# Gripper for battery-cell stacks

**Who and why**
- For builders of cell assembly lines. Their robots carry loose electrode stacks, whose sheets fan out or shift on the way.
- We need a multi-jaw robot gripper that squares a stack, clamps it and sets it down. It runs on 24 V and compressed air.
- Volume: 40 a year.

**The stack**
- 277 × 88 × 17.5 mm, ±1 mm in width and height, 1 kg.
- It lies on a tray. Under both long edges there is free space, 25 mm inward and 12 mm deep.

**Targets**
- Grip: 300 N, summed over both long sides.
- Jaw travel: 100 mm/s.
- No sheet slips at 10 m/s².
- Mean pressure where the stack is clamped: at most 0.3 MPa.
- Lowered over the stack: 20 mm free on each long side. While closing: 5 mm free above it.
- Any jaw opening can be set, and is known at once after power-up.
- Loss of power or air never drops the stack.

**Size and mass**
- No longer than the stack; at most 220 mm wide when open and 180 mm high.
- At most 4 kg without the stack.

**Interfaces**
- Robot adapter: four M4 screws on 60 × 110 mm.
- One M12 A-coded five-pin plug: IO-Link, port class B, 24 V, 4 A.
- Air at 6 bar; valves and hoses belong to the robot.

**Environment**
- Dry room. No exposed copper, zinc or brass; no lithium grease.
- Surfaces that touch the stack must drain static charge.

# The design

## What a loose stack allows

The stack weighs 10 N, and 10 m/s² adds another 10 N. The load is small; the looseness is the problem. Suction on top lifts only the first sheet. Squeezing the long edges alone relies on foil edges that buckle. So the stack rests on fingers, is pressed down onto them from above, and is squared by plates at its long sides.

Each side plate takes half the grip, 150 N. Over a 253 × 14 mm liner that is 0.04 MPa. The plate is 253 mm long, inside the stack's 277 mm.

## Clamping inside each jaw

The hold-downs could hang from the frame. Their force would then pull both jaws down out of their guides. I put two on each jaw, above that jaw's own fingers. The force then runs from cylinder through bracket, side plate and finger, and never reaches the guide.

A 16 mm cylinder at 6 bar gives 201 mm² × 0.6 = 121 N, and four give 484 N. With 0.1 friction between sheets that holds 48 N against the 10 N needed.

Each shoe spans an end finger and the middle finger. The levers from its pin are 33 and 63.5 mm, so the end finger takes 80 N. The flat of the finger under the shoe is 25 × 13.5 mm, which gives 0.24 MPa. A 20 mm cylinder would give 0.37 MPa and break the limit.

The shoe meets the stack 3 mm before the piston bottoms, so air pressure sets the force on thinner stacks too. It lifts 12 mm. Hanging 1° tail down, it still clears the stack by 12 − 71 × tan 1° = 10.8 mm.

## Reaching under and getting out

The fingers reach 16.5 mm under the stack. With their screw heads they need 8 of the 12 mm below it. Each jaw opens 47 mm, and the controller stops 1 mm short of the end stop. The fingertips then stand 29.5 mm outside the stack. Fully open, the plates measure 2 × (49.5 + 47) = 193 mm across. Each jaw can also close 3 mm past nominal for narrow stacks, again 1 mm short of its stop.

## Driving two jaws from one motor

An air cylinder could supply the grip, but it runs from end to end. A settable opening calls for an electric drive.

A left- and right-hand screw that locks itself would save a brake. At the same motor speed its lead is 1.27 mm, and its efficiency is below 50%. It then asks at least 300 × 0.00127 / (2π × 0.5) = 0.12 N m. The flat 38 mm motor that fits here is rated at 0.08 N m. I choose one pinion between two racks, which also keeps the jaws centred.

Three spur stages, 18:49, 17:59 and 17:50, give 27.8 to 1. The pinion has 14 teeth of module 0.8, so its radius is 5.6 mm. With 78% for teeth and guides, 0.08 × 27.8 × 0.78 / 0.0056 = 310 N. That margin is thin. The grip acts 60 mm below the racks and tips the jaw in its guide, and at 0.1 friction this alone costs about 15%. The motor's peak of 0.16 N m covers a short squeeze.

At 100 mm/s the motor turns at 4,740 rpm. Its back-EMF is then 496 rad/s × 0.045 = 22.3 V, close to the 24 V supply. Full speed is for free travel only.

A spring-applied brake of 0.14 N m on the rotor holds 0.14 × 27.8 / 0.0056 = 695 N at the racks without power.

At peak torque the output wheel's teeth carry 222 N. The 698 bearing beside it takes about three quarters of that, well inside its rating of roughly 0.9 kN. The two racks load the pinion from opposite sides, so their side forces cancel, and the pinion can overhang its bearing above a closed floor.

## Knowing the opening at power-up

The output shaft makes 51 / 35.2 = 1.45 turns over the stroke, so an angle sensor on it would be ambiguous. A 20:36 gear pair slows a magnet wheel to 0.81 of a turn. One angle then means one opening, with no homing run.

## Guides and frame

The jaws are 42CrMo4 and slide in T-slots of a hard-anodised 7075 base. Ground flanges leave 0.03 mm of play. Across a 14.6 mm flange that is 2 mrad, or 0.26 mm of height at the farther end finger.

The drive module is 70 mm wide and stands through the plane of the closed side plates. Each plate therefore straddles it with two uprights. The plates are 5 mm 7075. At the lower bracket screws the bending stress is about 150 × 58.5 / 100 = 88 MPa, and twice that at peak grip. The hold-downs add 242 × 10.5 / 100 = 25 MPa.

## Making forty a year

No part repays a mould or a die. Housing, base, carriers and plates are milled from 7075. This alloy contains zinc and copper, so every outer aluminium piece is anodised. Pockets get corner radii for the cutter. The drive's shafts and wheels are 16MnCr5, turned, hobbed, case-hardened and ground; beside each pinion the shaft drops below the root so the hob can run out. The fingers are milled from stainless steel, and the shoes from dissipative acetal. Gaskets and liners are cut from sheet.

Cylinders, clevises, motor, brake, bearings, seal and plug are bought.

## Leads, air and earth

The M12 plug sits in a front cover with the interface board behind it. A nine-core lead joins that board to the drive board, with a loop long enough to take the cover off and unplug it. At peak the motor draws 3.6 A and the brake 0.2 A, inside the 4 A supply. The cylinders' M5 ports face outward for the robot's hoses. An earth strap hangs in a loop from the housing to each carrier. The piston seals would cut the shoes off from it, so a thin lead runs from each shoe to its bracket, with slack for the lift. Anodised fingers and joints would insulate too. The fingers are therefore stainless steel, 0.13 kg heavier than in 7075. Joint faces and threads on the way to the straps are masked from anodising, only where their mates cover them, and get a conductive conversion coat. A conductive adhesive holds the liners. The plug has no pin left for earth, so the robot's earth lead is screwed to the housing at the M3 thread above it.

## Building and opening it

Jaws, racks and stop screws go into the base first. Shafts and wheels drop in from above, then the housing closes over them. Motor, brake and drive board go in from the top, followed by cover and top plate. The carriers hang from the jaws, then come side plates and hold-downs. The plates unscrew from outside, which also frees a stack caught by the closed brake; there is no hand release. A trapped hand can't wait for eight screws, so the brake needs a spring-return hand release within reach; its place in the housing has to be worked out.

## Check against the brief

- **Squaring:** open. The 14 mm liners miss the top 3.5 mm of the stack, and nothing aligns its short ends. Taller liners, side plates whose ends are higher than the present 15 mm, and end stops have to be worked out; the buyer has yet to say whether the tray aligns the ends.
- **Grip 300 N:** 310 N estimated at rated torque; to be tested, since guide friction could use up the margin. The controller must then squeeze briefly above rated torque before the brake closes.
- **100 mm/s:** to be tested; only 1.7 V is left for losses. If winding, diode and bridge take more, the motor needs a winding with a lower torque constant.
- **No slip at 10 m/s²:** 48 N against 10 N by estimate; to be tested with real foil. The middle 61 mm of the stack's width hangs free between the flats of the fingers.
- **Pressure:** met, 0.24 MPa at the end fingers.
- **Clearances:** met, 29.5 mm at each side and 6.5 mm above, under the screw heads of the posts that keep the shoes from turning (5.5 mm on the thickest stack, so there the fingers may run at most 0.5 mm below its underside while closing).
- **Opening set and known:** met over the whole stroke.
- **Loss of power or air:** to be tested. The brake holds the jaws and the fingers stay under the stack. Clamping from above lasts only if the robot's valves trap the air; without it the sheets could sag between the fingers. A torn hose would let it out, so pilot-operated check valves sit in the cylinders' upper ports, each with a hand vent, since they would also keep a hand pinned under a shoe. I make them a condition of the air connection; the test must show how long they hold. They don't halt a shoe on its way down, since trapped air drives it on; a way to protect hands from that is still to be found before release.
- **Size:** met, 253 mm long, 193 mm wide open, 158 mm high.
- **Mass:** 3.4 kg estimated; to be weighed.
- **Interfaces:** met: M4 threads on 60 × 110 mm, the five-pin M12 plug with 3.8 A of its 4 A, and M5 ports for 6 bar.
- **Dry room:** to be tested. It depends on the coatings staying whole, and the earth lugs are tinned copper. Gears, racks and slots get lithium-free grease; the bought bearings and cylinders must be ordered with it too. The T-slots are open above the stack, so wear particles are a risk. Metal in a cell can start a fire, and nothing catches it yet: a shield between slots and stack has to be worked out.
- **Static:** to be tested. Liners and shoes are dissipative, the fingers are stainless steel, and each has a conducting path to the earth straps. I allow 10⁹ Ω from each surface to earth. A charge on 100 pF then drains with a time constant of 10⁹ × 10⁻¹⁰ = 0.1 s. The resistance is to be measured, above all at the screws in the shoes.
- **Volume:** 40 a year suits these processes.

The model that follows doesn't yet contain the changes to squaring, brake and slots, nor the protection of hands under the shoes, and all of these hold up its release. It leaves out the check valves, which come with the robot's hoses; without them the gripper may not run.

design.py (build123d, millimetres) builds the pieces and their assembly, and ends with product, the parts list, where each made piece names the folder of its shop programs. Its other words: bodies: what moves as one, the first standing still; joins: how the copies of a body hold; joints: a tree, each at 0 in the pose drawn; holds_by: the pair that keeps a setting, or hand, or load; loose: taken away before the rest moves; stops: copies that meet at the end of a range; couples: gears, screws, belts and cables; cables: drawn only; order: each copy with the way it comes from, and how far; show: about six seconds of the product at work; stands: false if it is held, hung or bolted down; mounted: what a wall, door or bench holds; part_of: the larger machine; carries: the load of its use; yearly: how many are made in a year; spec: the ratings, loads, sizes and flows of such a product; drives: what moves each axis; tools: tool points with their payload. Part 1 of 3:

FILE: design.py
"""Cell-stack gripper: an electric parallel module with two plate jaws and four pneumatic hold-downs."""
import math

from build123d import *


# ---- Threads: pitch, tap drill, clearance hole
PITCH = {2: 0.4, 2.5: 0.45, 3: 0.5, 4: 0.7, 5: 0.8, 6: 1, 10: 1, 16: 1.5}
CORE = {2: 1.6, 2.5: 2.05, 3: 2.5, 4: 3.3, 5: 4.2, 10: 9}
CLEAR = {2: 2.4, 2.5: 2.9, 3: 3.4, 4: 4.5}
CHIP_ROOM = 1.6  # pitches of tap drill under a blind thread
LEAD = 0.3  # lead-in chamfer of seats and shaft ends
PLAY = 0.04  # each side of a sliding or locating fit
GRIP, RING_GRIP, JOURNAL_GRIP = 0.02, 0.01, 0.005  # interference of wheels and pins, of outer rings (N7) and of inner rings (k5)
SLIP, FLOAT = 0.02, 0.2  # play of a bonded or floating ring in its seat, and end float of a shaft's upper bearing
REAM_STOCK, REAM_ROOM = 0.2, 0.6  # the drill under a reamer: smaller, and deeper

# ---- Heights above the lowest screw heads
FINGER_Z, PLATE_Z, CARRIER_Z, HOUSING_Z, TOP_Z = 2, 8, 66, 81, 148

# ---- Workpiece
STACK_L, STACK_W, STACK_H = 277, 88, 17.5

# ---- Module
MODULE_W, MODULE_L, MODULE_R = 70, 122, 2
HOUSING_H = TOP_Z - HOUSING_Z
TOP_T, TOP_EDGE, EAR_X, EAR_W, EAR_R = 10, 0.5, 49.5, 40, 10
TOP_POCKET = 5
BOLT_X, CORNER_Y = 30, 55
TIE_Y, DOWEL_Y, TOP_DOWEL_Y, DOWEL_D, DOWEL_L, DOWEL_DEPTH = 8, -15.5, 2, 3, 10, 5.5
CORNER_THREAD, TIE_THREAD, TIE_SEAT_Z, HEAD_BORE = 10, 7.1, 74, 8
BASE_THREAD = 8.6  # it ends below the corner of the cover's recess
BASE_SEAT_Z, ADAPTER_HOLE = 72.5, 4.3
RELIEF_L, RELIEF_W, RELIEF_H = 80, 1, 0.8
CORNERS = [(sx * BOLT_X, sy * CORNER_Y) for sx in (-1, 1) for sy in (-1, 1)]
TIES = [(sx * BOLT_X, sy * TIE_Y) for sx in (-1, 1) for sy in (-1, 1)]
DOWELS, TOP_DOWELS = ([(sx * BOLT_X, y) for sx in (-1, 1)] for y in (DOWEL_Y, TOP_DOWEL_Y))

# Rooms of the housing
ROOM_X, ROOM_FRONT, ROOM_BACK, ROOM_R = 30.5, -49, 56.5, 6
RIB_X, RIB_FRONT, RIB_BACK, POST_CUT = 24.5, -18.5, 11, 9.5
BAY_Y, BULKHEAD_T, CHANNEL_END = -36, 3, 44
DECK_Z, DECK_TOP, LAND_Z, LAND_W = 109, 115, 131, 42
GASKET_T, GASKET_W, REBATE_W, REBATE_H = 1.5, 2.1, 2.4, 1.2
EARTH_Z, EARTH_THREAD, STRAP_LOOP_Z, STRAP_LOOP_R = 85, 6.5, 34, 8.5

# Guide base
BASE_H, BASE_BEVEL, BASE_BEVEL_ANGLE = 14.5, 8, 30
SLOT_X, SLOT_W, SLOT_H, SLOT_ROOF, NECK_W = 12.5, 15, 7, 3, 10
SLOT_TOP = HOUSING_Z - SLOT_ROOF
BOSS_Z, BOSS_WALL, PINION_ROOM, PINION_FLOOR = 89, 3, 14.5, 72.5
SEAL_ID, SEAL_OD, SEAL_H, SEAL_Z, SEAL_SQUEEZE = 9, 16, 3, 79, 0.1
STOP_THREAD, STOP_L, STOP_D, STOP_DOG = 5, 16, 3.5, 2.5  # ISO 4028
STOP_Z, STOP_GROOVE, STOP_DEPTH = 74.5, 4.2, 2.6

# Base jaws
JAW_CLOSE, JAW_OPEN = 4, 47
JAW_FRONT, JAW_BACK, JAW_FLANK = -46, 55, 7.3
SLIDE_PLAY = 0.03
HARD_COAT = 0.03  # hard anodising; half of it grows out of the ledge, and half out of the roof
PAD_END, TAIL_RELIEF, TAIL_BEVEL = -12, 1, 0.5  # behind its own carrier's pad, the jaw passes over the other carrier
UNDERCUT, UNDERCUT_H = 0.3, 1  # run-out of the grinding wheel
JAW_SCREWS_Y, SLEEVE_D, SLEEVE_L, SLEEVE_SEAT = (-35, -21), 6, 5, 2.6
RACK_GAPS = range(-4, 21)
RACK_Z, RACK_T, RACK_ENDS, RACK_BACK, RACK_R = 72.7, 5, (-12, 52), 2.5, 2.5  # the rack lies in a pocket, clear of ledge and roof
RACK_SCREWS, RACK_HEAD_D, RACK_HEAD_H = [(-1.4, y) for y in (-2, 42)], 5, 2.7

# ---- Gear train: (module, teeth, profile shift)
PRESSURE_ANGLE, BACKLASH = 20, 0.06
RACK_PINION = (0.8, 14, 0.3)
OUTPUT_WHEEL, SECOND_PINION = (0.8, 50, 0), (0.8, 17, 0)
SECOND_WHEEL, FIRST_PINION = (0.5, 59, 0), (0.5, 17, 0)
FIRST_WHEEL, MOTOR_PINION = (0.5, 49, 0), (0.5, 18, 0)
ENCODER_PINION, ENCODER_WHEEL = (0.5, 20, 0), (0.5, 36, 0)  # the wheel makes 0.81 of a turn in the whole stroke
SECOND_BEARING, FIRST_BEARING, MOTOR_BEARING, ENCODER_BEARING = 120, 72, -33, -90  # direction of each shaft from the one it meshes with
RACK_PITCH = math.pi * RACK_PINION[0]
RACK_LINE = RACK_PINION[0] * (RACK_PINION[1] / 2 + RACK_PINION[2])


def meshing(centre, wheel, pinion, bearing):
    """Centre of the pinion that drives a wheel."""
    distance = wheel[0] * (wheel[1] + pinion[1]) / 2
    return (centre[0] + distance * math.cos(math.radians(bearing)), centre[1] + distance * math.sin(math.radians(bearing)))


def phase(wheel_angle, wheel, pinion, bearing):
    """Angle at which a pinion's teeth stand in the gaps of its wheel."""
    return (bearing + 180 + 180 / pinion[1] + (bearing - wheel_angle) * wheel[1] / pinion[1]) % (360 / pinion[1])


OUTPUT_AT = (0, 0)
SECOND_AT = meshing(OUTPUT_AT, OUTPUT_WHEEL, SECOND_PINION, SECOND_BEARING)
FIRST_AT = meshing(SECOND_AT, SECOND_WHEEL, FIRST_PINION, FIRST_BEARING)
MOTOR_AT = meshing(FIRST_AT, FIRST_WHEEL, MOTOR_PINION, MOTOR_BEARING)
SECOND_ANGLE = phase(0, OUTPUT_WHEEL, SECOND_PINION, SECOND_BEARING)
FIRST_ANGLE = phase(SECOND_ANGLE, SECOND_WHEEL, FIRST_PINION, FIRST_BEARING)
MOTOR_ANGLE = phase(FIRST_ANGLE, FIRST_WHEEL, MOTOR_PINION, MOTOR_BEARING)
ENCODER_AT = meshing(OUTPUT_AT, ENCODER_PINION, ENCODER_WHEEL, ENCODER_BEARING)
ENCODER_ANGLE = phase(0, ENCODER_PINION, ENCODER_WHEEL, ENCODER_BEARING)

# Ball bearings: bore, outside, width, outside of the inner ring
B695, B698, B686 = (5, 13, 4, 7.6), (8, 19, 6, 11.5), (6, 13, 5, 8.2)
SEAT_RELIEF_D, SEAT_RELIEF_H, PINION_PASS = 10.5, 1, 11
OUTPUT_Z, IDLER_Z, MOTOR_Z = SLOT_TOP - RACK_T, BOSS_Z - B695[2], 102.5

# Shafts from the lower end up: diameter, or the gear cut there; length; and over- or undersize where something is fitted
OUTPUT_SHAFT = [(RACK_PINION, RACK_T), (SEAL_ID, 5), (8, 6, -SLIP), (7, 10, -SLIP), (6.4, 10), (5, 9.5, -SLIP)]
SECOND_SHAFT = [(5, 4, -SLIP), (7, 0.5), (SECOND_PINION, 7), (8, 6, GRIP), (7, 6.5), (5, 4, -SLIP)]
FIRST_SHAFT = [(5, 4, -SLIP), (6.8, 7), (FIRST_PINION, 7), (7, 6, GRIP), (5, 4, -SLIP)]
MOTOR_SHAFT = [(MOTOR_PINION, 5), (7.5, 2.5), (6, 24, JOURNAL_GRIP), (5, 7, -PLAY)]
WHEEL_SEAT = 3  # the step of a shaft that takes its wheel
# Wheels: bore, boss below, face width, hub above
OUTPUT_HUB, SECOND_HUB, FIRST_HUB = (7, 1, 6, 3), (8, 0, 4, 2), (7, 0, 4, 1.5)
HUB_D, HUB_R, BOSS_D = 14, 0.5, 11.4
KEY_W, KEY_SUNK, KEY_HUB, LONG_KEY, SHORT_KEY = 2, 1.2, 1, 8, 5  # DIN 6885
FLAT_X, FLAT_L, CENTRE_D = 2, 6, 2
ENCODER_FACE, ENCODER_SEAT, ENCODER_VENT = 4, 3, 3
HOLDER_D, HOLDER_H, HOLDER_BOSS, MAGNET_D, MAGNET_H, MAGNET_GRIP = 10, 7, 0.5, 6, 2.5, 0.1
STUB_D, STUB_L, STUB_PLAY, STUB_FLOAT = 5, 8.5, 0.06, 0.15
CLIP_GROOVE, CLIP_D, CLIP_T = 4, 9, 0.7  # DIN 6799

# ---- Motor and brake
STATOR_D, STATOR_BORE, STATOR_H, STATOR_Z = 38, 24, 7, 118.5
WINDING_D, WINDING_BORE, WINDING_H, WINDING_ROOM = 35, 25, 3, 36
ROTOR_D, ROTOR_H, ROTOR_HUB_D, ROTOR_HUB_H = 23, 8, 8, 14
LEAD_NOTCH_W = 12
BRIDGE_W, BRIDGE_R, BRIDGE_T, SPIGOT_H, BRIDGE_PITCH, BRIDGE_THREAD = 40, 4, 4, 2, 32, 7.5
BRAKE_D, BRAKE_H, BRAKE_PCD, BRAKE_FOOT, DISC_D, DISC_T, DISC_HUB_D, DISC_HUB_H = 32, 12, 28, 1.5, 23, 1.8, 9, 4.3
BRIDGE_SCREWS = [(sx * BRIDGE_PITCH / 2, sy * BRIDGE_PITCH / 2) for sx in (-1, 1) for sy in (-1, 1)]
BRAKE_SCREWS = [(BRAKE_PCD / 2 * math.cos(math.radians(a)), BRAKE_PCD / 2 * math.sin(math.radians(a))) for a in (90, 210, 330)]

# ---- Cover; heights are taken from the middle between its screws
COVER_Z, COVER_W, COVER_H, COVER_R, COVER_T, COVER_GAP = 113, 58, 48.5, 3, 4, 0.2
CREST_W, CREST_FOOT, CREST_H, CREST_R = 16, 30, 5, 5
COVER_SCREWS = [(sx * 25.5, sz * 21) for sx in (-1, 1) for sz in (-1, 1)]
COVER_HEAD_D, COVER_HEAD_H, COVER_THREAD = 5, 2, 5.3
PLUG_AT, CAP_AT, TERMINAL_AT = (0, -7.5), (0, 13.5), (0, 25.5)
LED_X, LED_Y, LED_PITCH, LED_D = 14, 3.5, 7, 2.5
LEDS = [(LED_X, LED_Y + k * LED_PITCH) for k in (-1, 0, 1)]
PLUG_THREAD, PLUG_HEX, PLUG_OUT, PLUG_PCD = 16, 18, 18, 5  # M12 x 1, A-coded, IEC 61076-2-101
PLUG_PINS = [(PLUG_PCD / 2 * math.cos(math.radians(a)), PLUG_PCD / 2 * math.sin(math.radians(a))) for a in (45, 135, 225, 315)] + [(0, 0)]
PLUG_HOLE, PLUG_NUT_HEX, PLUG_NUT_H = 16.2, 19, 2.8
CAP_THREAD, CAP_D, CAP_H, CAP_SEAL_T = 10, 14.5, 2, 1.2
WINDOW_W, WINDOW_H, WINDOW_R, WINDOW_Y = 43, 39, 4.5, 1
POSTS, POST_D, POST_H, POST_THREAD = [(-15, 14.5), (16, -13)], 6, 7, 5.5

# ---- Boards
BOARD_T, BOARD_R, SPACER_H = 1.6, 3, 10
FACE_BOARD_W, FACE_BOARD_H, PIN_HOLE = 40, 36, 1.2
DRIVE_BOARD_W, DRIVE_BOARD_FRONT, DRIVE_BOARD_BACK = 47, -40, 7
SPACERS = [(sx * 19.5, y) for sx in (-1, 1) for y in (-29, 3)]
DRIVE_BOARD_Z = DECK_TOP + SPACER_H
# Connector series: pitch, end pole to end wall, width, height, mated height
XH, MICRO_FIT = (2.5, 2.45, 5.8, 7, 9.8), (3, 3.3, 4.4, 9.9, 17.6)
SHROUD, SHROUD_FLOOR = 0.8, 2
# Sockets on the drive board: poles, middle, angle, series
LINK_SOCKET, MOTOR_SOCKET = (9, (0, -35.5), 0, XH), (3, (19, -18.4), 90, MICRO_FIT)
BRAKE_SOCKET, HALL_SOCKET = (2, (19.5, -7), 90, XH), (5, (-19.5, -13), 90, XH)
FACE_SOCKET_AT = (0, 4.5)

# ---- Jaw; Y is measured outward from the middle of the stack
LINER_T, LINER_H = 0.5, 14
PLATE_Y = STACK_W / 2 + LINER_T
PLATE_L, PLATE_T, PLATE_TOP, TIP_H, TIP_SLOPE, FLANK_R = 253, 5, 131, 15, 5, 14
UPRIGHT_IN, UPRIGHT_OUT, SHOULDER, NOTCH_BEVEL = 36, 65, 16, 2
NOTCH_X, NOTCH_TOP, NOTCH_Z, NOTCH_R = 44, 88, 60.5, 3
DIP_Z, DIP_X, DIP_R = 53.5, 34, 13
SCREW_POCKET_L, SCREW_POCKET_H, SCREW_POCKET_DEPTH, SCREW_POCKET_R = 10.5, 19, 2, 4
LUG_SLOT_L, LUG_SLOT_R, LOOSE = 14, 3, 0.2
FINGER_T, FINGER_L, FINGER_RAMP, FINGER_RAMP_ANGLE, FINGER_THREAD = PLATE_Z - FINGER_Z, 22, 3, 30, 7.5
END_FINGER, MIDDLE_FINGER = (25, 3, 9), (50, 5, 10)  # width, screws, their pitch
FINGER_HOLE = 3.2
END_FINGER_X = (PLATE_L - END_FINGER[0]) / 2


def finger_holes(finger):
    return [(k - (finger[1] - 1) / 2) * finger[2] for k in range(finger[1])]


FINGER_SCREWS_X = [*(x - END_FINGER_X for x in finger_holes(END_FINGER)), *finger_holes(MIDDLE_FINGER), *(x + END_FINGER_X for x in finger_holes(END_FINGER))]

BRACKET_T, BRACKET_W, BRACKET_H = 12, 30, PLATE_TOP - CARRIER_Z
BRACKET_X, BRACKET_Y, BRACKET_Z = UPRIGHT_OUT - BRACKET_T / 2, PLATE_Y - BRACKET_W / 2, CARRIER_Z + BRACKET_H / 2
LUG_H, LUG_OUT, LUG_BEVEL = 8, 2.5, 1
BRACKET_SCREW_X, BRACKET_SCREWS_Z, BRACKET_THREAD = 60, (-25, -16, 16, 25), 8
EYE_D, EYES = 10, [(sy * 7.5, sz * 8) for sy in (-1, 1) for sz in (-1, 1)]
BRACKET_EARTH_Z = -20.5  # below the cylinder

CARRIER_W, FLOOR_T, APRON_H, APRON_T, APRON_X = 35, 6, 8, 4, 46
HORN_T, HORN_W, HORN_H, SILL_H, CHEEK_X, CHEEK_R = CARRIER_W - BRACKET_W, 9.5, 21, 4, 48.5, 3.5
FORK_X, FORK_OUTER, FORK_INNER, FORK_R = 56, 4.5, 9, 4.5
CHEEK_HOLE_D, CHEEK_HOLE_DEPTH, STRAP_AT = 6, 20, (51, 62)
PLATE_KEY_Z, PLATE_KEY_SCREWS_Z, PLATE_KEY_THREAD = 66.5, (71.5, 83.5), 8.5
PLATE_KEY_X = (UPRIGHT_IN + NOTCH_X) / 2

# ---- Hold-downs
CYL_L, CYL_W, CYL_H, CYL_R, CYL_BORE, ROD_D = 32, 20, 55, 1, 16, 6
CYL_HOLE_PITCH, CYL_HOLE_Z, PORTS_Z, SCREW_WINDOW_D, SCREW_WINDOW_W = 14, 7, (15.5, 44), 6.5, 5
CYL_SLEEVE_D, CYL_SLEEVE_L, CYL_SLEEVE_SEAT = 5, 3, 1.6
GROOVE_X, GROOVE_D, GROOVE_MOUTH, GROOVE_IN, BEAD_X, BALL_X = 10, 4.2, 3, 2.6, 5.2, 12.5
LIFT, SPARE, BORE_Z, PISTON_H = 12, 3, 14, 18
CYL_X, CYL_Y, CYL_Z = UPRIGHT_OUT + CYL_L / 2, BRACKET_Y + CYL_HOLE_PITCH / 2, BRACKET_Z - CYL_HOLE_Z
ROD_THREAD = 15.5
CLEVIS_A, CLEVIS_SLOT, CLEVIS_ROOT, CLEVIS_TOP, CLEVIS_END, COLLAR_D, COLLAR_H, PIN_D = 12, 6, 12, 24, 7, 10, 9, 6  # DIN 71752 G6x12
ROOT_R = 1
SOLE, TOE, TOE_H, TOE_SLOPE, HEEL_SLOPE, TAIL_H, TAIL_R = 25.5, 45.5, 9.5, 30, 35, 18, 8
TAIL, WAIST_W, CROWN_W, CROWN_R, CROWN_BEVEL = 71, 9, 10, 3.5, 1.2
TAIL_DOWN, TAIL_UP = 1, 3  # degrees that the shoe rocks
GUIDE_X, GUIDE_D, GUIDE_L, GUIDE_GAP = (MIDDLE_FINGER[0] + WAIST_W) / 2, 6, 25, 0.4
FOOT_W, FOOT_H, WEB_T, BLEND_R, SHOE_HOLE = 15, 7, 5.8, 3, 6.05
SHOE_EARTH_X, SHOE_EARTH_Z = 14, -6  # from the pin
PIN_Z = PLATE_Z + STACK_H + SOLE

UP, DOWN = (Align.CENTER, Align.CENTER, Align.MIN), (Align.CENTER, Align.CENTER, Align.MAX)


# ---- Features and outlines

def tan(degrees):
    return math.tan(math.radians(degrees))


def both_sides(half):
    """Corners of an outline that is symmetric in x, from those of its right half."""
    return [*half, *((-p[0], *p[1:]) for p in reversed(half))]


def outline(corners, plane=Plane.XY):
    """A polygon whose corners (x, y) or (x, y, radius) are rounded."""
    with BuildSketch() as sketch:
        Polygon(*(c[:2] for c in corners), align=None)
        for x, y, radius in (c for c in corners if len(c) > 2 and c[2]):
            fillet(sketch.vertices().sort_by_distance((x, y, 0))[0], radius)
    face = sketch.face()
    return plane * (face if face.normal_at().Z > 0 else -face)


def grown(corners, by):
    """The corners of an anticlockwise outline, moved outward."""
    moved = []
    for a, b, c in zip([corners[-1], *corners], corners, [*corners[1:], corners[0]]):
        u, v = Vector(b[0] - a[0], b[1] - a[1]).normalized(), Vector(c[0] - b[0], c[1] - b[1]).normalized()
        shift = Vector(u.Y + v.Y, -u.X - v.X) * (by / (1 + u.dot(v)))
        moved.append((b[0] + shift.X, b[1] + shift.Y, b[2] + math.copysign(1, u.cross(v).Z) * by if len(b) > 2 else 0))
    return moved


def oblong(x0, y0, x1, y1, radius=0):
    return [(x1, y0, radius), (x1, y1, radius), (x0, y1, radius), (x0, y0, radius)]


def bore(diameter, depth, lead=0.0):
    """A flat-bottomed hole down from the current locations, with its lead-in."""
    Cylinder(diameter / 2, depth, align=DOWN, mode=Mode.SUBTRACT)
    if lead:
        Cone(diameter / 2, diameter / 2 + lead, lead, align=DOWN, mode=Mode.SUBTRACT)


def blind_thread(size, depth):
    bore(size, depth)
    bore(CORE[size], depth + CHIP_ROOM * PITCH[size])


def reamed_hole(size, depth, fit=0.0):
    bore(size + fit, depth, LEAD)
    bore(size - REAM_STOCK, depth + REAM_ROOM)


def bearing_seat(size, fit, deeper=0.0):
    bore(size[1] + fit, size[2] + deeper, LEAD)


def facing(way, *points):
    """Locations at points, on a face that looks that way."""
    return Locations(*(Location(Plane(p, z_dir=way)) for p in points))


def turned(profile):
    """Revolves corners (radius, z) about Z."""
    revolve(outline(profile, Plane.XZ), Axis.Z)


def room_corners(front=ROOM_FRONT):
    step = ROOM_X - RIB_X
    half = [(ROOM_X, front), (ROOM_X, RIB_FRONT - step), (RIB_X, RIB_FRONT), (RIB_X, RIB_BACK), (ROOM_X, RIB_BACK + step), (ROOM_X, ROOM_BACK - POST_CUT), (ROOM_X - POST_CUT, ROOM_BACK)]
    return both_sides([(x, y, ROOM_R) for x, y in half])


def board_room_corners():
    """The part of the upper room that goes down to the deck, beside the motor's land."""
    room, land_x, land_y = room_corners(), MOTOR_AT[0] - LAND_W / 2, MOTOR_AT[1] - LAND_W / 2
    return [*room[:3], *((x, y, ROOM_R) for x, y in [(RIB_X, land_y), (land_x, land_y), (land_x, CHANNEL_END), (-ROOM_X, CHANNEL_END)]), *room[-5:]]


def cover_corners():
    half = [(COVER_W / 2, -COVER_H / 2, COVER_R), (COVER_W / 2, COVER_H / 2, COVER_R), (CREST_FOOT / 2, COVER_H / 2, CREST_R), (CREST_W / 2, COVER_H / 2 + CREST_H, CREST_R)]
    return both_sides(half)


def top_corners():
    x, y = MODULE_W / 2, MODULE_L / 2
    return both_sides([(x, -y, MODULE_R), (x, -EAR_W / 2, EAR_R), (EAR_X, -EAR_W / 2), (EAR_X, EAR_W / 2), (x, EAR_W / 2, EAR_R), (x, y, MODULE_R)])


MODULE_CORNERS = oblong(-MODULE_W / 2, -MODULE_L / 2, MODULE_W / 2, MODULE_L / 2, MODULE_R)
BAY_CORNERS = oblong(-ROOM_X, ROOM_FRONT, ROOM_X, BAY_Y, ROOM_R)
WINDOW_CORNERS = oblong(-WINDOW_W / 2, WINDOW_Y - WINDOW_H / 2, WINDOW_W / 2, WINDOW_Y + WINDOW_H / 2, WINDOW_R)
BOSS_R = B698[1] / 2 + BOSS_WALL


def boss_corners():
    """The bearing boss on the guide base, which runs from the output shaft to the first shaft."""
    small = B695[1] / 2 + BOSS_WALL
    left, back = SECOND_AT[0] - small, FIRST_AT[1] + small
    return [(BOSS_R, -BOSS_R, BOSS_R), (BOSS_R, BOSS_R / 2, BOSS_R), (FIRST_AT[0] + small, SECOND_AT[1], small), (FIRST_AT[0] + small, back, small), (FIRST_AT[0] - small, back, small),
            (left, SECOND_AT[1] + small / 2, small), (left, SECOND_AT[1] - small / 2, small), (-BOSS_R, -BOSS_R, BOSS_R - BOSS_WALL)]


# ---- Module: housing pieces

def make_top_plate():
    with BuildPart() as part:
        extrude(outline(top_corners()), TOP_T)
        chamfer(part.edges().group_by(Axis.Z)[-1], TOP_EDGE)
        extrude(outline(room_corners()), TOP_POCKET, mode=Mode.SUBTRACT)
        with Locations(*((x, y, TOP_T) for x, y in CORNERS)):
            bore(ADAPTER_HOLE, TOP_T)  # the adapter's four M4 screws pass through into the housing, and clamp the lid's corners
        with facing((0, 0, -1), *TIES):
            blind_thread(4, TIE_THREAD)
        with facing((0, 0, -1), *TOP_DOWELS):
            reamed_hole(DOWEL_D, DOWEL_DEPTH, GRIP)
    return part.part


def make_housing():
    deck, deck_top, land = DECK_Z - HOUSING_Z, DECK_TOP - HOUSING_Z, LAND_Z - HOUSING_Z
    front = Plane((0, -MODULE_L / 2, COVER_Z - HOUSING_Z), x_dir=(1, 0, 0), z_dir=(0, -1, 0))
    ledge = front.offset(-COVER_T)
    with BuildPart() as part:
        extrude(outline(MODULE_CORNERS), HOUSING_H)
        with Locations(*((sx * MODULE_W / 2, 0, HOUSING_H) for sx in (-1, 1))):
            Box(2 * RELIEF_W, RELIEF_L, RELIEF_H, align=DOWN, mode=Mode.SUBTRACT)
        # Gear room, plug bay, board room and gasket rebates
        extrude(outline(room_corners(BAY_Y + BULKHEAD_T)), deck, mode=Mode.SUBTRACT)
        extrude(outline(BAY_CORNERS), deck_top, mode=Mode.SUBTRACT)
        extrude(outline(board_room_corners(), Plane.XY.offset(deck_top)), land - deck_top, mode=Mode.SUBTRACT)
        extrude(outline(room_corners(), Plane.XY.offset(land)), HOUSING_H - land, mode=Mode.SUBTRACT)
        for z in (0, HOUSING_H - REBATE_H):
            extrude(outline(grown(room_corners(), REBATE_W), Plane.XY.offset(z)), REBATE_H, mode=Mode.SUBTRACT)
        # Bearing seats in the deck
        with facing((0, 0, -1), *((*at, deck) for at in (OUTPUT_AT, SECOND_AT, FIRST_AT))):
            bearing_seat(B695, SLIP, FLOAT)
            bore(SEAT_RELIEF_D, B695[2] + SEAT_RELIEF_H)
        with Locations((*OUTPUT_AT, deck_top)):
            bore(SEAT_RELIEF_D, deck_top - deck)
        with Locations((*ENCODER_AT, deck_top)):
            bore(STUB_D, deck_top - deck, LEAD)
        # Motor seat
        with Locations((*MOTOR_AT, land)):
            bore(STATOR_D, LAND_Z - STATOR_Z, LEAD)
            bore(WINDING_ROOM, land - deck_top)
            with Locations((0, -STATOR_D / 2)):
                Box(LEAD_NOTCH_W, LEAD_NOTCH_W, LAND_Z - STATOR_Z - STATOR_H, align=DOWN, mode=Mode.SUBTRACT)
            with Locations(*BRIDGE_SCREWS):
                blind_thread(3, BRIDGE_THREAD)
        with Locations((*MOTOR_AT, deck_top)):
            bearing_seat(B686, SLIP)
            bore(PINION_PASS, deck_top - deck)
        with Locations(*((x, y, deck_top) for x, y in SPACERS)):
            bore(3, deck_top - deck)
        # Screws and dowels
        with Locations(*((x, y, HOUSING_H) for x, y in TIES)):
            bore(CLEAR[4], HOUSING_H)
        with facing((0, 0, -1), *DOWELS):
            reamed_hole(DOWEL_D, DOWEL_DEPTH, GRIP)
        with Locations(*((x, y, HOUSING_H) for x, y in TOP_DOWELS)):
            reamed_hole(DOWEL_D, DOWEL_L / 2, -GRIP)
        with facing((0, 0, -1), *CORNERS):
            blind_thread(4, BASE_THREAD)
        with Locations(*((x, y, HOUSING_H) for x, y in CORNERS)):
            blind_thread(4, CORNER_THREAD)  # M4 for the robot's adapter
        for sx in (-1, 1):
            with facing((sx, 0, 0), (sx * MODULE_W / 2, 0, EARTH_Z - HOUSING_Z)):
                blind_thread(3, EARTH_THREAD)
        # Recess of the cover, and the window behind it
        extrude(outline(grown(cover_corners(), COVER_GAP), front), -COVER_T, mode=Mode.SUBTRACT)
        extrude(outline(grown(WINDOW_CORNERS, REBATE_W), ledge), -REBATE_H, mode=Mode.SUBTRACT)
        extrude(outline(WINDOW_CORNERS, front), -MODULE_L / 2 - ROOM_FRONT, mode=Mode.SUBTRACT)
        with Locations(ledge):
            with Locations(*COVER_SCREWS):
                blind_thread(2.5, COVER_THREAD)
            with Locations(TERMINAL_AT):
                blind_thread(3, COVER_THREAD)  # functional earth
    return part.part


def make_guide_base():
    with BuildPart() as part:
        extrude(outline(MODULE_CORNERS), -BASE_H)
        for sx in (-1, 1):
            edge = sx * MODULE_W / 2
            bevel = [(edge, -BASE_H), (edge - sx * BASE_BEVEL, -BASE_H), (edge, BASE_BEVEL * tan(BASE_BEVEL_ANGLE) - BASE_H)]
            extrude(outline(bevel, Plane.XZ), MODULE_L / 2, both=True, mode=Mode.SUBTRACT)
        with Locations((-SLOT_X, 0, -SLOT_ROOF), (SLOT_X, 0, -SLOT_ROOF)):
            Box(SLOT_W, MODULE_L, SLOT_H, align=DOWN, mode=Mode.SUBTRACT)
            Box(NECK_W, MODULE_L, BASE_H, align=DOWN, mode=Mode.SUBTRACT)
        # Bearing boss
        boss = BOSS_Z - HOUSING_Z
        extrude(outline(boss_corners()), boss)
        with Locations((*OUTPUT_AT, boss)):
            bearing_seat(B698, -RING_GRIP)
            bore(SEAL_OD, BOSS_Z - SEAL_Z)
            bore(PINION_ROOM, BOSS_Z - PINION_FLOOR)  # its closed floor keeps grease and wear off the stack
        with Locations((*OUTPUT_AT, boss - B698[2])):
            bore(SEAL_OD, LEAD, LEAD)
        with Locations((*SECOND_AT, boss), (*FIRST_AT, boss)):
            bearing_seat(B695, -RING_GRIP)
            bore(SEAT_RELIEF_D, B695[2] + SEAT_RELIEF_H)
        with Locations(*CORNERS, *TIES):
            bore(CLEAR[4], BASE_H)
        for places, seat in ((CORNERS, BASE_SEAT_Z), (TIES, TIE_SEAT_Z)):
            with facing((0, 0, -1), *((x, y, -BASE_H) for x, y in places)):
                bore(HEAD_BORE, seat - HOUSING_Z + BASE_H)
        with Locations(*DOWELS):
            reamed_hole(DOWEL_D, DOWEL_L / 2, -GRIP)
        for sx in (-1, 1):
            with facing((sx, 0, 0), (sx * MODULE_W / 2, 0, STOP_Z - HOUSING_Z)):
                bore(STOP_THREAD, STOP_L)
    return part.part


def make_cover():
    with BuildPart() as part:
        extrude(outline(cover_corners()), -COVER_T)
        with Locations(*((x, y, -COVER_T) for x, y in POSTS)):
            Cylinder(POST_D / 2, POST_H, align=DOWN)
        with facing((0, 0, -1), *((x, y, -COVER_T - POST_H) for x, y in POSTS)):
            blind_thread(2.5, POST_THREAD)
        with Locations(*COVER_SCREWS):
            bore(COVER_HEAD_D, COVER_HEAD_H)
            bore(CLEAR[2.5], COVER_T)
        for at, diameter in [(PLUG_AT, PLUG_HOLE), (CAP_AT, CAP_THREAD), (TERMINAL_AT, CLEAR[3]), *((at, LED_D) for at in LEDS)]:
            with Locations(at):
                bore(diameter, COVER_T)
    return part.part


def gasket(opening):
    """Cut from self-adhesive sheet, and stuck to the floor of its rebate."""
    with BuildPart() as part:
        extrude(outline(grown(opening, GASKET_W)), GASKET_T)
        extrude(outline(opening), GASKET_T, mode=Mode.SUBTRACT)
    return part.part


def make_housing_gasket():
    return gasket(room_corners())


def make_cover_gasket():
    return gasket(WINDOW_CORNERS)


# ---- Module: drive

def tip_diameter(gear):
    return gear[0] * (gear[1] + 2 + 2 * gear[2])


def gear_face(gear):
    """Involute teeth, one of them on +X."""
    module, teeth, shift = gear
    alpha, pitch_r = math.radians(PRESSURE_ANGLE), module * teeth / 2
    base, tip = pitch_r * math.cos(alpha), tip_diameter(gear) / 2
    root = tip - 2.25 * module
    involute = lambda a: math.tan(a) - a
    at_base = (module * (math.pi / 2 + 2 * shift * math.tan(alpha)) - BACKLASH) / (2 * pitch_r) + involute(alpha)
    half = lambda r: at_base - involute(math.acos(min(base / r, 1)))
    point = lambda r, a: (r * math.cos(a), r * math.sin(a))
    low, step = max(base, root), math.tau / teeth
    flank = (low, (2 * low + tip) / 3, tip)
    with BuildSketch() as sketch:
        with BuildLine():
            for a in (k * step for k in range(teeth)):
                for side in (-1, 1):
                    ThreePointArc(*(point(r, a + side * half(r)) for r in flank))
                    if root < base:
                        Line(point(root, a + side * at_base), point(base, a + side * at_base))
                ThreePointArc(point(tip, a - half(tip)), point(tip, a), point(tip, a + half(tip)))
                ThreePointArc(point(root, a + half(root)), point(root, a + step / 2), point(root, a + step - half(root)))
        make_face()
    face = sketch.face()
    return face if face.normal_at().Z > 0 else -face


def shaft_steps(steps):
    """(diameter, from, to, gear or None) of each step."""
    out, z = [], 0
    for size, length, *fit in steps:
        gear = size if isinstance(size, tuple) else None
        out.append((tip_diameter(gear) if gear else size + sum(fit), z, z + length, gear))
        z += length
    return out


def shaft_profile(steps):
    """Corners (radius, z) of the shaft, with a lead-in at each step that something is fitted over."""
    corners, rows = [], shaft_steps(steps)
    for step, (d, z0, z1, _), above in zip(steps, rows, [*rows[1:], (0,)]):
        r, fitted, drop = d / 2, len(step) > 2, (d - above[0]) / 2
        lead = drop if drop < LEAD + 0.2 else LEAD  # a low shoulder is all chamfer
        corners += [(r - LEAD, z0), (r, z0 + LEAD)] if fitted and z0 == 0 else [(r, z0)]
        corners += [(r, z1 - lead), (r - lead, z1)] if fitted and z0 > 0 else [(r, z1)]
    return list(dict.fromkeys((round(r, 4), z) for r, z in corners))


def key_middle(steps):
    _, z0, z1, _ = shaft_steps(steps)[WHEEL_SEAT]
    return (z0 + z1 - LEAD) / 2


def pinion_shaft(steps, key=0):
    rows = shaft_steps(steps)
    with BuildPart() as part:
        length = rows[-1][2]
        turned([(0, 0), *shaft_profile(steps), (CENTRE_D / 2, length), (0, length - CENTRE_D / 2 / tan(30))])
        for d, z0, z1, gear in (row for row in rows if row[3]):
            with Locations((0, 0, z0)):
                Cylinder(d, z1 - z0, align=UP, mode=Mode.SUBTRACT)
            extrude(Plane.XY.offset(z0) * gear_face(gear), z1 - z0)
        if key:
            with BuildSketch(Plane.YZ.offset(steps[WHEEL_SEAT][0] / 2 - KEY_SUNK)):
                with Locations((0, key_middle(steps))):
                    SlotOverall(key, KEY_W, rotation=90)
            extrude(amount=KEY_W, mode=Mode.SUBTRACT)
        else:
            with Locations((FLAT_X, 0, length)):
                Box(FLAT_X, rows[-1][0], FLAT_L, align=(Align.MIN, Align.CENTER, Align.MAX), mode=Mode.SUBTRACT)
    return part.part


def make_output_shaft():
    return pinion_shaft(OUTPUT_SHAFT, LONG_KEY)


def make_second_shaft():
    return pinion_shaft(SECOND_SHAFT, SHORT_KEY)


def make_first_shaft():
    return pinion_shaft(FIRST_SHAFT, SHORT_KEY)


def make_motor_shaft():
    return pinion_shaft(MOTOR_SHAFT)


def wheel(gear, hub):
    hole, below, width, above = hub
    length = below + width + above
    with BuildPart() as part:
        extrude(Plane.XY.offset(below) * gear_face(gear), width)
        foot, face = HUB_D / 2 + 2 * HUB_R, below + width
        turned([(0, 0), (BOSS_D / 2, 0), (BOSS_D / 2, face - 1), (foot, face - 1), (foot, face), (HUB_D / 2, face, HUB_R), (HUB_D / 2, length), (0, length)])
        with facing((0, 0, -1), (0, 0, 0)):
            bore(hole, length, LEAD)
        Box(hole / 2 + KEY_HUB, KEY_W, length, align=(Align.MIN, Align.CENTER, Align.MIN), mode=Mode.SUBTRACT)
    return part.part


def make_output_wheel():
    return wheel(OUTPUT_WHEEL, OUTPUT_HUB)


def make_second_wheel():
    return wheel(SECOND_WHEEL, SECOND_HUB)


def make_first_wheel():
    return wheel(FIRST_WHEEL, FIRST_HUB)


JAW_NECK, RACK_X = NECK_W / 2 - PLAY, RACK_LINE - SLOT_X
JAW_LOW, JAW_TOP = SLOT_TOP - SLOT_H + (SLIDE_PLAY + HARD_COAT) / 2 - CARRIER_Z, SLOT_TOP - (SLIDE_PLAY + HARD_COAT) / 2 - CARRIER_Z
RACK_POCKET = oblong(-SLOT_W, RACK_ENDS[0], RACK_BACK, RACK_ENDS[1], RACK_R)
RACK_CORNERS = [(x, y, (RACK_R + LEAD) * (x > 0)) for x, y, _ in oblong(-JAW_FLANK, RACK_ENDS[0] + SLIP, RACK_BACK, RACK_ENDS[1] - SLIP)]


def make_base_jaw():
    """It slides on two unbroken, ground lands, at 1.3 MPa. Its origin lies on the pad that takes the carrier, in the middle of the slot, beside the pinion."""
    section = both_sides([(JAW_NECK, 0), (JAW_NECK, JAW_LOW - UNDERCUT_H), (JAW_NECK - UNDERCUT, JAW_LOW - UNDERCUT_H), (JAW_NECK - UNDERCUT, JAW_LOW), (JAW_FLANK, JAW_LOW), (JAW_FLANK, JAW_TOP)])
    relief = [(PAD_END, 0), (JAW_BACK, 0), (JAW_BACK, TAIL_RELIEF + TAIL_BEVEL), (JAW_BACK - TAIL_BEVEL, TAIL_RELIEF), (PAD_END, TAIL_RELIEF)]
    floor = RACK_Z - CARRIER_Z
    with BuildPart() as part:
        extrude(outline(section, Plane.XZ.offset(-JAW_BACK)), JAW_BACK - JAW_FRONT)
        for x, height in ((JAW_FLANK, JAW_TOP), (-JAW_FLANK, JAW_TOP), (JAW_NECK, JAW_LOW), (-JAW_NECK, JAW_LOW)):
            c = math.copysign(2 * LEAD, x)
            extrude(outline([(x, JAW_BACK), (x - c, JAW_BACK), (x, JAW_BACK - abs(c))]), height, mode=Mode.SUBTRACT)  # lead-in
        extrude(outline(relief, Plane.YZ), JAW_FLANK, both=True, mode=Mode.SUBTRACT)
        extrude(outline(RACK_POCKET, Plane.XY.offset(floor)), JAW_TOP - floor, mode=Mode.SUBTRACT)
        with Locations(*((x, y, floor) for x, y in RACK_SCREWS)):
            bore(2.5, floor)
        with BuildSketch(Plane.YZ.offset(JAW_FLANK)):
            with Locations(((JAW_OPEN - JAW_CLOSE) / 2, STOP_Z - CARRIER_Z)):
                SlotOverall(JAW_OPEN + JAW_CLOSE + STOP_D + 2 * PLAY, STOP_GROOVE)
        extrude(amount=-STOP_DEPTH, mode=Mode.SUBTRACT)
        with facing((0, 0, -1), *((0, y, 0) for y in JAW_SCREWS_Y)):
            reamed_hole(SLEEVE_D, SLEEVE_SEAT)
            bore(4, JAW_TOP)
    return part.part


def make_rack():
    """The ends and the back of its pocket take the tooth force. Its tips lie flush with the jaw's flank, clear of the slot's wall."""
    gap = lambda x: RACK_PITCH / 4 + BACKLASH / 2 - (x - RACK_X) * tan(PRESSURE_ANGLE)
    tip, root = -JAW_FLANK, RACK_X + 1.25 * RACK_PINION[0]
    with BuildPart() as part:
        extrude(outline(RACK_CORNERS), RACK_T)
        chamfer(part.edges().group_by(Axis.Z)[0], LEAD)
        with BuildSketch():
            with Locations(*((0, k * RACK_PITCH) for k in RACK_GAPS)):
                Polygon((tip, -gap(tip)), (root, -gap(root)), (root, gap(root)), (tip, gap(tip)), align=None)
        extrude(amount=RACK_T, mode=Mode.SUBTRACT)
        with Locations(*((x, y, RACK_T) for x, y in RACK_SCREWS)):
            bore(RACK_HEAD_D, RACK_HEAD_H)
            bore(CLEAR[2.5], RACK_T)
    return part.part


def make_motor_bridge():
    with BuildPart() as part:
        extrude(outline(oblong(-BRIDGE_W / 2, -BRIDGE_W / 2, BRIDGE_W / 2, BRIDGE_W / 2, BRIDGE_R)), BRIDGE_T)
        Cylinder(STATOR_D / 2 - PLAY / 2, SPIGOT_H, align=DOWN)
        chamfer(part.edges().group_by(Axis.Z)[0], LEAD)
        with facing((0, 0, -1), (0, 0, -SPIGOT_H)):
            bearing_seat(B686, SLIP, FLOAT)
            bore(SEAT_RELIEF_D, SPIGOT_H + BRIDGE_T)
        with Locations(*((x, y, BRIDGE_T) for x, y in BRIDGE_SCREWS)):
            bore(CLEAR[3], BRIDGE_T)
        with Locations(*((x, y, BRIDGE_T) for x, y in BRAKE_SCREWS)):
            bore(2, SPIGOT_H + BRIDGE_T)
    return part.part


ENCODER_BORE = OUTPUT_SHAFT[-1][0] + 0.05
CLIP_Z = DECK_Z - DECK_TOP - STUB_FLOAT  # upper flank of the groove in the magnet holder's stub


def make_encoder_pinion():
    with BuildPart() as part:
        extrude(gear_face(ENCODER_PINION), ENCODER_FACE)
        with facing((0, 0, -1), (0, 0, 0)):
            bore(ENCODER_BORE, ENCODER_SEAT)
            bore(ENCODER_VENT, ENCODER_FACE)
    return part.part


def make_magnet_holder():
    """The encoder's wheel. Its origin lies on the deck, in which its stub runs."""
    stub, groove = (STUB_D - STUB_PLAY) / 2, CLIP_Z - CLIP_T - 0.05
    with BuildPart() as part:
        turned([(0, -STUB_L), (stub - LEAD, -STUB_L), (stub, LEAD - STUB_L), (stub, groove), (CLIP_GROOVE / 2, groove), (CLIP_GROOVE / 2, CLIP_Z), (stub, CLIP_Z), (stub, 0),
                (HOLDER_D / 2, 0), (HOLDER_D / 2, HOLDER_H), (0, HOLDER_H)])
        extrude(Plane.XY.offset(HOLDER_BOSS) * gear_face(ENCODER_WHEEL), ENCODER_FACE)
        with Locations((0, 0, HOLDER_H)):
            bore(MAGNET_D - MAGNET_GRIP, MAGNET_H)
    return part.part


DRIVE_BOARD_CORNERS = oblong(-DRIVE_BOARD_W / 2, DRIVE_BOARD_FRONT, DRIVE_BOARD_W / 2, DRIVE_BOARD_BACK, BOARD_R)
FACE_BOARD_CORNERS = oblong(-FACE_BOARD_W / 2, WINDOW_Y - FACE_BOARD_H / 2, FACE_BOARD_W / 2, WINDOW_Y + FACE_BOARD_H / 2, BOARD_R)
BOARD_HOLE = {2.5: 2.7, 3: 3.2}


def make_drive_board():
    with BuildPart() as part:
        extrude(outline(DRIVE_BOARD_CORNERS), BOARD_T)
        with Locations(*((x, y, BOARD_T) for x, y in SPACERS)):
            bore(BOARD_HOLE[3], BOARD_T)
    return part.part


def make_interface_board():
    with BuildPart() as part:
        extrude(outline(FACE_BOARD_CORNERS), BOARD_T)
        with Locations(*((x, y, BOARD_T) for x, y in POSTS)):
            bore(BOARD_HOLE[2.5], BOARD_T)
        with Locations(*((PLUG_AT[0] + x, PLUG_AT[1] + y, BOARD_T) for x, y in PLUG_PINS)):
            bore(PIN_HOLE, BOARD_T)
    return part.part


# ---- Jaws. They are drawn as the near one stands: the stack lies toward +Y.

def plate_corners():
    """Outline of the side plate, up from its lower edge."""
    z = lambda height: height - PLATE_Z
    flank = TIP_H + (PLATE_L / 2 - UPRIGHT_OUT) * tan(TIP_SLOPE)
    slot_x, slot = UPRIGHT_OUT - LUG_SLOT_L, LUG_H / 2 + LOOSE
    dip = DIP_X - (NOTCH_Z - DIP_Z) / tan(55)
    return both_sides([
        (PLATE_L / 2, 0), (PLATE_L / 2, TIP_H), (UPRIGHT_OUT, flank, FLANK_R),
        (UPRIGHT_OUT, z(BRACKET_Z) - slot), (slot_x, z(BRACKET_Z) - slot, LUG_SLOT_R), (slot_x, z(BRACKET_Z) + slot, LUG_SLOT_R), (UPRIGHT_OUT, z(BRACKET_Z) + slot),
        (UPRIGHT_OUT, z(PLATE_TOP)), (UPRIGHT_IN + SHOULDER, z(PLATE_TOP)), (UPRIGHT_IN, z(PLATE_TOP) - SHOULDER),
        (UPRIGHT_IN, z(NOTCH_TOP) + NOTCH_BEVEL), (UPRIGHT_IN + NOTCH_BEVEL, z(NOTCH_TOP)), (NOTCH_X, z(NOTCH_TOP), NOTCH_R), (NOTCH_X, z(NOTCH_Z), NOTCH_R),
        (DIP_X, z(NOTCH_Z)), (dip, z(DIP_Z), DIP_R)])


def screw_pockets():
    """Corners of the four pockets that sink the bracket screws."""
    middle = sum(BRACKET_SCREWS_Z[2:]) / 2
    inner, outer = UPRIGHT_OUT - SCREW_POCKET_L, UPRIGHT_OUT + SCREW_POCKET_L
    heights = [BRACKET_Z - PLATE_Z + sz * middle for sz in (-1, 1)]
    return [oblong(x0, z - SCREW_POCKET_H / 2, x1, z + SCREW_POCKET_H / 2, SCREW_POCKET_R) for x0, x1 in ((inner, outer), (-outer, -inner)) for z in heights]


PLATE_HOLES = [(sx * BRACKET_SCREW_X, BRACKET_Z - PLATE_Z + z) for sx in (-1, 1) for z in BRACKET_SCREWS_Z]


def make_side_plate():
    face = Plane.XZ.offset(PLATE_T)
    with BuildPart() as part:
        extrude(outline(plate_corners(), Plane.XZ), PLATE_T)
        for pocket in screw_pockets():
            extrude(outline(pocket, face), -SCREW_POCKET_DEPTH, mode=Mode.SUBTRACT)
        with Locations(face), Locations(*PLATE_HOLES):
            bore(CLEAR[3], PLATE_T)
        with facing((0, 0, -1), *((x, -PLATE_T / 2, 0) for x in FINGER_SCREWS_X)):
            blind_thread(3, FINGER_THREAD)
    return part.part


def make_liner():
    with BuildPart() as part:
        Box(PLATE_L, LINER_H, LINER_T, align=UP)
    return part.part


def finger(size):
    tip = FINGER_L - PLATE_T / 2
    section = [(-PLATE_T / 2, 0), (tip, 0), (tip, FINGER_T - FINGER_RAMP * tan(FINGER_RAMP_ANGLE)), (tip - FINGER_RAMP, FINGER_T), (-PLATE_T / 2, FINGER_T)]  # ramp
    with BuildPart() as part:
        extrude(outline(section, Plane.YZ), size[0] / 2, both=True)
        with Locations(*((x, 0, FINGER_T) for x in finger_holes(size))):
            bore(FINGER_HOLE, FINGER_T)
    return part.part


def make_end_finger():
    return finger(END_FINGER)


def make_middle_finger():
    return finger(MIDDLE_FINGER)


def make_bracket():
    """The cylinder bears on its +X face; its lugs give room for the outer cylinder screw on either hand."""
    with BuildPart() as part:
        Box(BRACKET_T, BRACKET_W + 2 * LUG_OUT, LUG_H)
        chamfer(part.edges().filter_by(Axis.X), LUG_BEVEL)
        Box(BRACKET_T, BRACKET_W, BRACKET_H)
        with facing((1, 0, 0), *((BRACKET_T / 2, y, z) for y, z in EYES)):
            bore(EYE_D, BRACKET_T)
        with facing((1, 0, 0), *((BRACKET_T / 2, k * CYL_HOLE_PITCH, 0) for k in (-1, 0, 1))):
            reamed_hole(CYL_SLEEVE_D, CYL_SLEEVE_SEAT)  # two centring sleeves square the cylinder
            bore(4, BRACKET_T)
        with facing((1, 0, 0), (BRACKET_T / 2, 0, BRACKET_EARTH_Z)):
            blind_thread(3, EARTH_THREAD)
        for sy in (-1, 1):
            with facing((0, sy, 0), *((BRACKET_SCREW_X - BRACKET_X, sy * BRACKET_W / 2, z) for z in BRACKET_SCREWS_Z)):
                blind_thread(3, BRACKET_THREAD)
    return part.part


def carrier_corners():
    """Plan of the carrier's floor; the forks at its ends clear the raised shoes."""
    inner = CARRIER_W - FORK_INNER
    return both_sides([(UPRIGHT_OUT, 0), (UPRIGHT_OUT, FORK_OUTER), (FORK_X, FORK_OUTER, FORK_R), (FORK_X, inner, FORK_R), (UPRIGHT_OUT, inner), (UPRIGHT_OUT, CARRIER_W)])


CHEEK_CORNERS = [(UPRIGHT_IN, 0), (CHEEK_X, 0), (CHEEK_X, CARRIER_W), (UPRIGHT_IN, CARRIER_W)]
SILL_CORNERS = [(UPRIGHT_IN, 0), (CHEEK_X, 0), (CHEEK_X, BRACKET_W, CHEEK_R), (UPRIGHT_OUT, BRACKET_W), (UPRIGHT_OUT, CARRIER_W), (UPRIGHT_IN, CARRIER_W)]
HORN_CORNERS = oblong(UPRIGHT_OUT - HORN_W, BRACKET_W, UPRIGHT_OUT, CARRIER_W)
HORN_HOLES = [(sx * BRACKET_SCREW_X, CARRIER_W, BRACKET_H / 2 + z) for sx in (-1, 1) for z in BRACKET_SCREWS_Z[:2]]
CHEEK_HOLES = [(sx * (UPRIGHT_IN + CHEEK_X) / 2, CARRIER_W, z - CARRIER_Z) for sx in (-1, 1) for z in PLATE_KEY_SCREWS_Z]
KEY_THREADS = [(sx * PLATE_KEY_X, 0, z - CARRIER_Z) for sx in (-1, 1) for z in PLATE_KEY_SCREWS_Z]
CARRIER_SCREWS = [(SLOT_X, PLATE_Y + y) for y in JAW_SCREWS_Y]
GUIDES = [(sx * GUIDE_X, PLATE_Y - CYL_Y + (WEB_T + GUIDE_D) / 2 + GUIDE_GAP) for sx in (-1, 1)]  # with the side plate, they keep the shoes from turning
TIE_WAYS = [(x, y + PLATE_Y) for x, y in TIES if y < 0]  # the tie screws come out while the jaws grip
STRAP_THREAD = (STRAP_AT[0], CARRIER_W, STRAP_AT[1] - CARRIER_Z)

def make_carrier():
    """Its origin lies on the face that takes the side plate, level with the base jaw."""
    with BuildPart() as part:
        for corners, height in ((SILL_CORNERS, SILL_H), (CHEEK_CORNERS, NOTCH_TOP - CARRIER_Z), (HORN_CORNERS, HORN_H)):
            extrude(outline(corners), height)
        mirror(about=Plane.YZ)
        extrude(outline(carrier_corners()), -FLOOR_T)
        with Locations((0, APRON_T / 2, -FLOOR_T)):
            Box(2 * APRON_X, APRON_T, APRON_H, align=DOWN)
        apron = both_sides([(UPRIGHT_OUT - APRON_H, -FLOOR_T - APRON_H), (UPRIGHT_OUT, -FLOOR_T)])
        extrude(outline(apron, Plane.XZ.offset(-CARRIER_W)), HORN_T)
        with Locations(*CARRIER_SCREWS):
            reamed_hole(SLEEVE_D, SLEEVE_SEAT)
            bore(CLEAR[4], FLOOR_T)
        with Locations(*GUIDES):
            bore(3, FLOOR_T)
        with Locations(*TIE_WAYS):
            bore(HEAD_BORE, FLOOR_T + APRON_H)
        with facing((0, 1, 0), *HORN_HOLES):
            bore(CLEAR[3], HORN_T)
        with facing((0, 1, 0), *CHEEK_HOLES):
            bore(CHEEK_HOLE_D, CHEEK_HOLE_DEPTH)
        with facing((0, 1, 0), STRAP_THREAD):
            blind_thread(3, EARTH_THREAD)
        with facing((0, -1, 0), *KEY_THREADS):
            blind_thread(3, PLATE_KEY_THREAD)
    return part.part


PLATE_KEY_W, PLATE_KEY_H, SINK_D = NOTCH_X - UPRIGHT_IN - LOOSE, NOTCH_TOP - PLATE_KEY_Z - LOOSE, 6.7
PLATE_KEY_CORNERS = oblong(-PLATE_KEY_W / 2, 0, PLATE_KEY_W / 2, PLATE_KEY_H, NOTCH_R)
PLATE_KEY_HOLES = [(0, z - PLATE_KEY_Z) for z in PLATE_KEY_SCREWS_Z]


def make_plate_key():
    """It stands in the side plate's notch, and carries the plate while that is levelled and screwed tight."""
    with BuildPart() as part:
        extrude(outline(PLATE_KEY_CORNERS), PLATE_T)
        chamfer(part.edges().group_by(Axis.Z)[-1], LEAD / 2)
        with Locations(*((x, y, PLATE_T) for x, y in PLATE_KEY_HOLES)):
            bore(CLEAR[3], PLATE_T, (SINK_D - CLEAR[3]) / 2)
    return part.part


def crown_height(rock):
    """Height of the crown's corner that meets the root of the fork at that angle."""
    return CLEVIS_ROOT / math.cos(math.radians(rock)) - CROWN_W / 2 * tan(rock)


def shoe_corners():
    """Side view from the pin, toe toward +X. The tail is the heavier end, so the raised shoe hangs nearly level on the front corner of its crown."""
    apex = TOE_H - SOLE + TOE * tan(TOE_SLOPE)
    heel = (apex + SOLE - TAIL_H) / tan(HEEL_SLOPE)
    foot = CROWN_W / 2 + 1
    return [(-TAIL, -SOLE), (TOE, -SOLE), (TOE, TOE_H - SOLE), (foot, apex - foot * tan(TOE_SLOPE), CROWN_R), (CROWN_W / 2, crown_height(TAIL_DOWN)), (-CROWN_W / 2, crown_height(TAIL_UP)),
            (-foot, apex - foot * tan(HEEL_SLOPE), CROWN_R), (-heel, TAIL_H - SOLE, TAIL_R), (-TAIL, TAIL_H - SOLE)]


HAUNCH_Z, WAIST_X = FOOT_H + (FOOT_W - WEB_T) / 2 - SOLE, GUIDE_X - CYL_X


def make_shoe():
    section = both_sides([(FOOT_W / 2, -SOLE), (FOOT_W / 2, FOOT_H - SOLE), (WEB_T / 2, HAUNCH_Z, BLEND_R), (WEB_T / 2, CLEVIS_ROOT - CROWN_BEVEL), (WEB_T / 2 - CROWN_BEVEL, CLEVIS_ROOT)])
    with BuildPart() as part:
        extrude(outline(shoe_corners(), Plane.XZ), FOOT_W, both=True)
        extrude(outline(section, Plane.YZ), TAIL + TOE, both=True, mode=Mode.INTERSECT)
        with Locations(*((WAIST_X, sy * (FOOT_W + WEB_T) / 2, -SOLE) for sy in (-1, 1))):
            Box(WAIST_W, FOOT_W, TAIL_H, align=UP, mode=Mode.SUBTRACT)  # the waist that runs beside the guide, between the fingers
        with facing((0, 1, 0), (0, WEB_T / 2, 0)):
            bore(SHOE_HOLE, WEB_T, LEAD)
        with facing((0, 1, 0), (SHOE_EARTH_X, WEB_T / 2, SHOE_EARTH_Z)):
            bore(3, WEB_T)  # M3 for the earth lug, from either side
    return part.part


# ---- Bought pieces

def hexagon(flats, z0, z1, turn=0):
    """A hexagon with chamfered corners, as on nuts and bolt heads."""
    r, corner = flats / 2, flats / math.sqrt(3)
    drop = (corner - r) * tan(30) + 0.05
    with BuildPart() as part:
        with BuildSketch(Plane.XY.offset(z0)):
            RegularPolygon(corner, 6, rotation=turn)
        extrude(amount=z1 - z0)
        revolve(outline([(0, z0), (r + 1, z0), (r + 1, z1 - drop - (r + 1 - corner) * tan(30)), (r - 0.05, z1), (0, z1)], Plane.XZ), Axis.Z, mode=Mode.INTERSECT)
    return part.part


def shank(size, length):
    tip = 0.12 * size
    turned([(0, 0), (0, -length), (size / 2 - tip, -length), (size / 2, tip - length), (size / 2, 0)])


def socket(flats, top, depth):
    with BuildSketch(Plane.XY.offset(top)) as sketch:
        RegularPolygon(flats / 2, 6, major_radius=False)
    extrude(sketch.sketch, -depth, mode=Mode.SUBTRACT)


def make_hex_screw(size, length):  # ISO 4017
    flats, height = {3: (5.5, 2), 4: (7, 2.8)}[size]
    head = hexagon(flats, 0, height, 30)
    with BuildPart() as part:
        add(head)
        shank(size, length)
    return part.part


def make_cap_screw(size, length):  # ISO 4762
    head, key = {2: (3.8, 1.5), 2.5: (4.5, 2), 3: (5.5, 2.5), 4: (7, 3)}[size]
    with BuildPart() as part:
        Cylinder(head / 2, size, align=UP)
        chamfer(part.edges().group_by(Axis.Z)[-1], size / 10)
        shank(size, length)
        socket(key, size, 0.55 * size)
    return part.part


def make_button_screw(length):  # ISO 7380 M2.5
    with BuildPart() as part:
        turned([(0, 0), (2.35, 0), (2.35, 0.7, 0.6), (1, 1.4), (0, 1.4)])
        shank(2.5, length)
        socket(1.5, 1.4, 0.9)
    return part.part


def make_sunk_screw(length):  # ISO 10642 M3
    with BuildPart() as part:
        Cone(1.5, SINK_D / 2, SINK_D / 2 - 1.5, align=DOWN)
        shank(3, length)
        socket(2, 0, 1.3)
    return part.part


def make_pan_screw(length):  # ISO 7045 M3
    with BuildPart() as part:
        turned([(0, 0), (2.8, 0), (2.8, 2.4, 1.3), (0, 2.4)])
        shank(3, length)
        with Locations((0, 0, 2.4)):
            for turn in (0, 90):
                Box(3, 0.6, 1.4, rotation=(0, 0, turn), align=DOWN, mode=Mode.SUBTRACT)
    return part.part


def make_stop_screw():  # ISO 4028
    r = STOP_THREAD / 2
    with BuildPart() as part:
        turned([(0, 0), (0, -STOP_L), (STOP_D / 2, -STOP_L), (STOP_D / 2, STOP_DOG - STOP_L), (r, STOP_DOG - STOP_L + 0.5), (r, -0.5), (r - 0.5, 0)])
        socket(2.5, 0, 3)
    return part.part


def ring(inside, outside, height, edge=0.0):
    with BuildPart() as part:
        Cylinder(outside / 2, height, align=UP)
        if edge:
            chamfer(part.edges().filter_by(GeomType.CIRCLE), edge)
        if inside:
            Cylinder(inside / 2, height, align=UP, mode=Mode.SUBTRACT)
    return part.part


def make_e_clip():  # DIN 6799
    with BuildPart() as part:
        Cylinder(CLIP_D / 2, CLIP_T, align=UP)
        Cylinder(CLIP_GROOVE / 2, CLIP_T, align=UP, mode=Mode.SUBTRACT)
        Box(CLIP_D, 3.3, CLIP_T, align=(Align.MIN, Align.CENTER, Align.MIN), mode=Mode.SUBTRACT)
    return part.part


def make_inner_ring(bearing):
    return ring(bearing[0], bearing[3], bearing[2])


def make_outer_ring(bearing):
    return ring(bearing[3] + 0.5, bearing[1], bearing[2], LEAD)
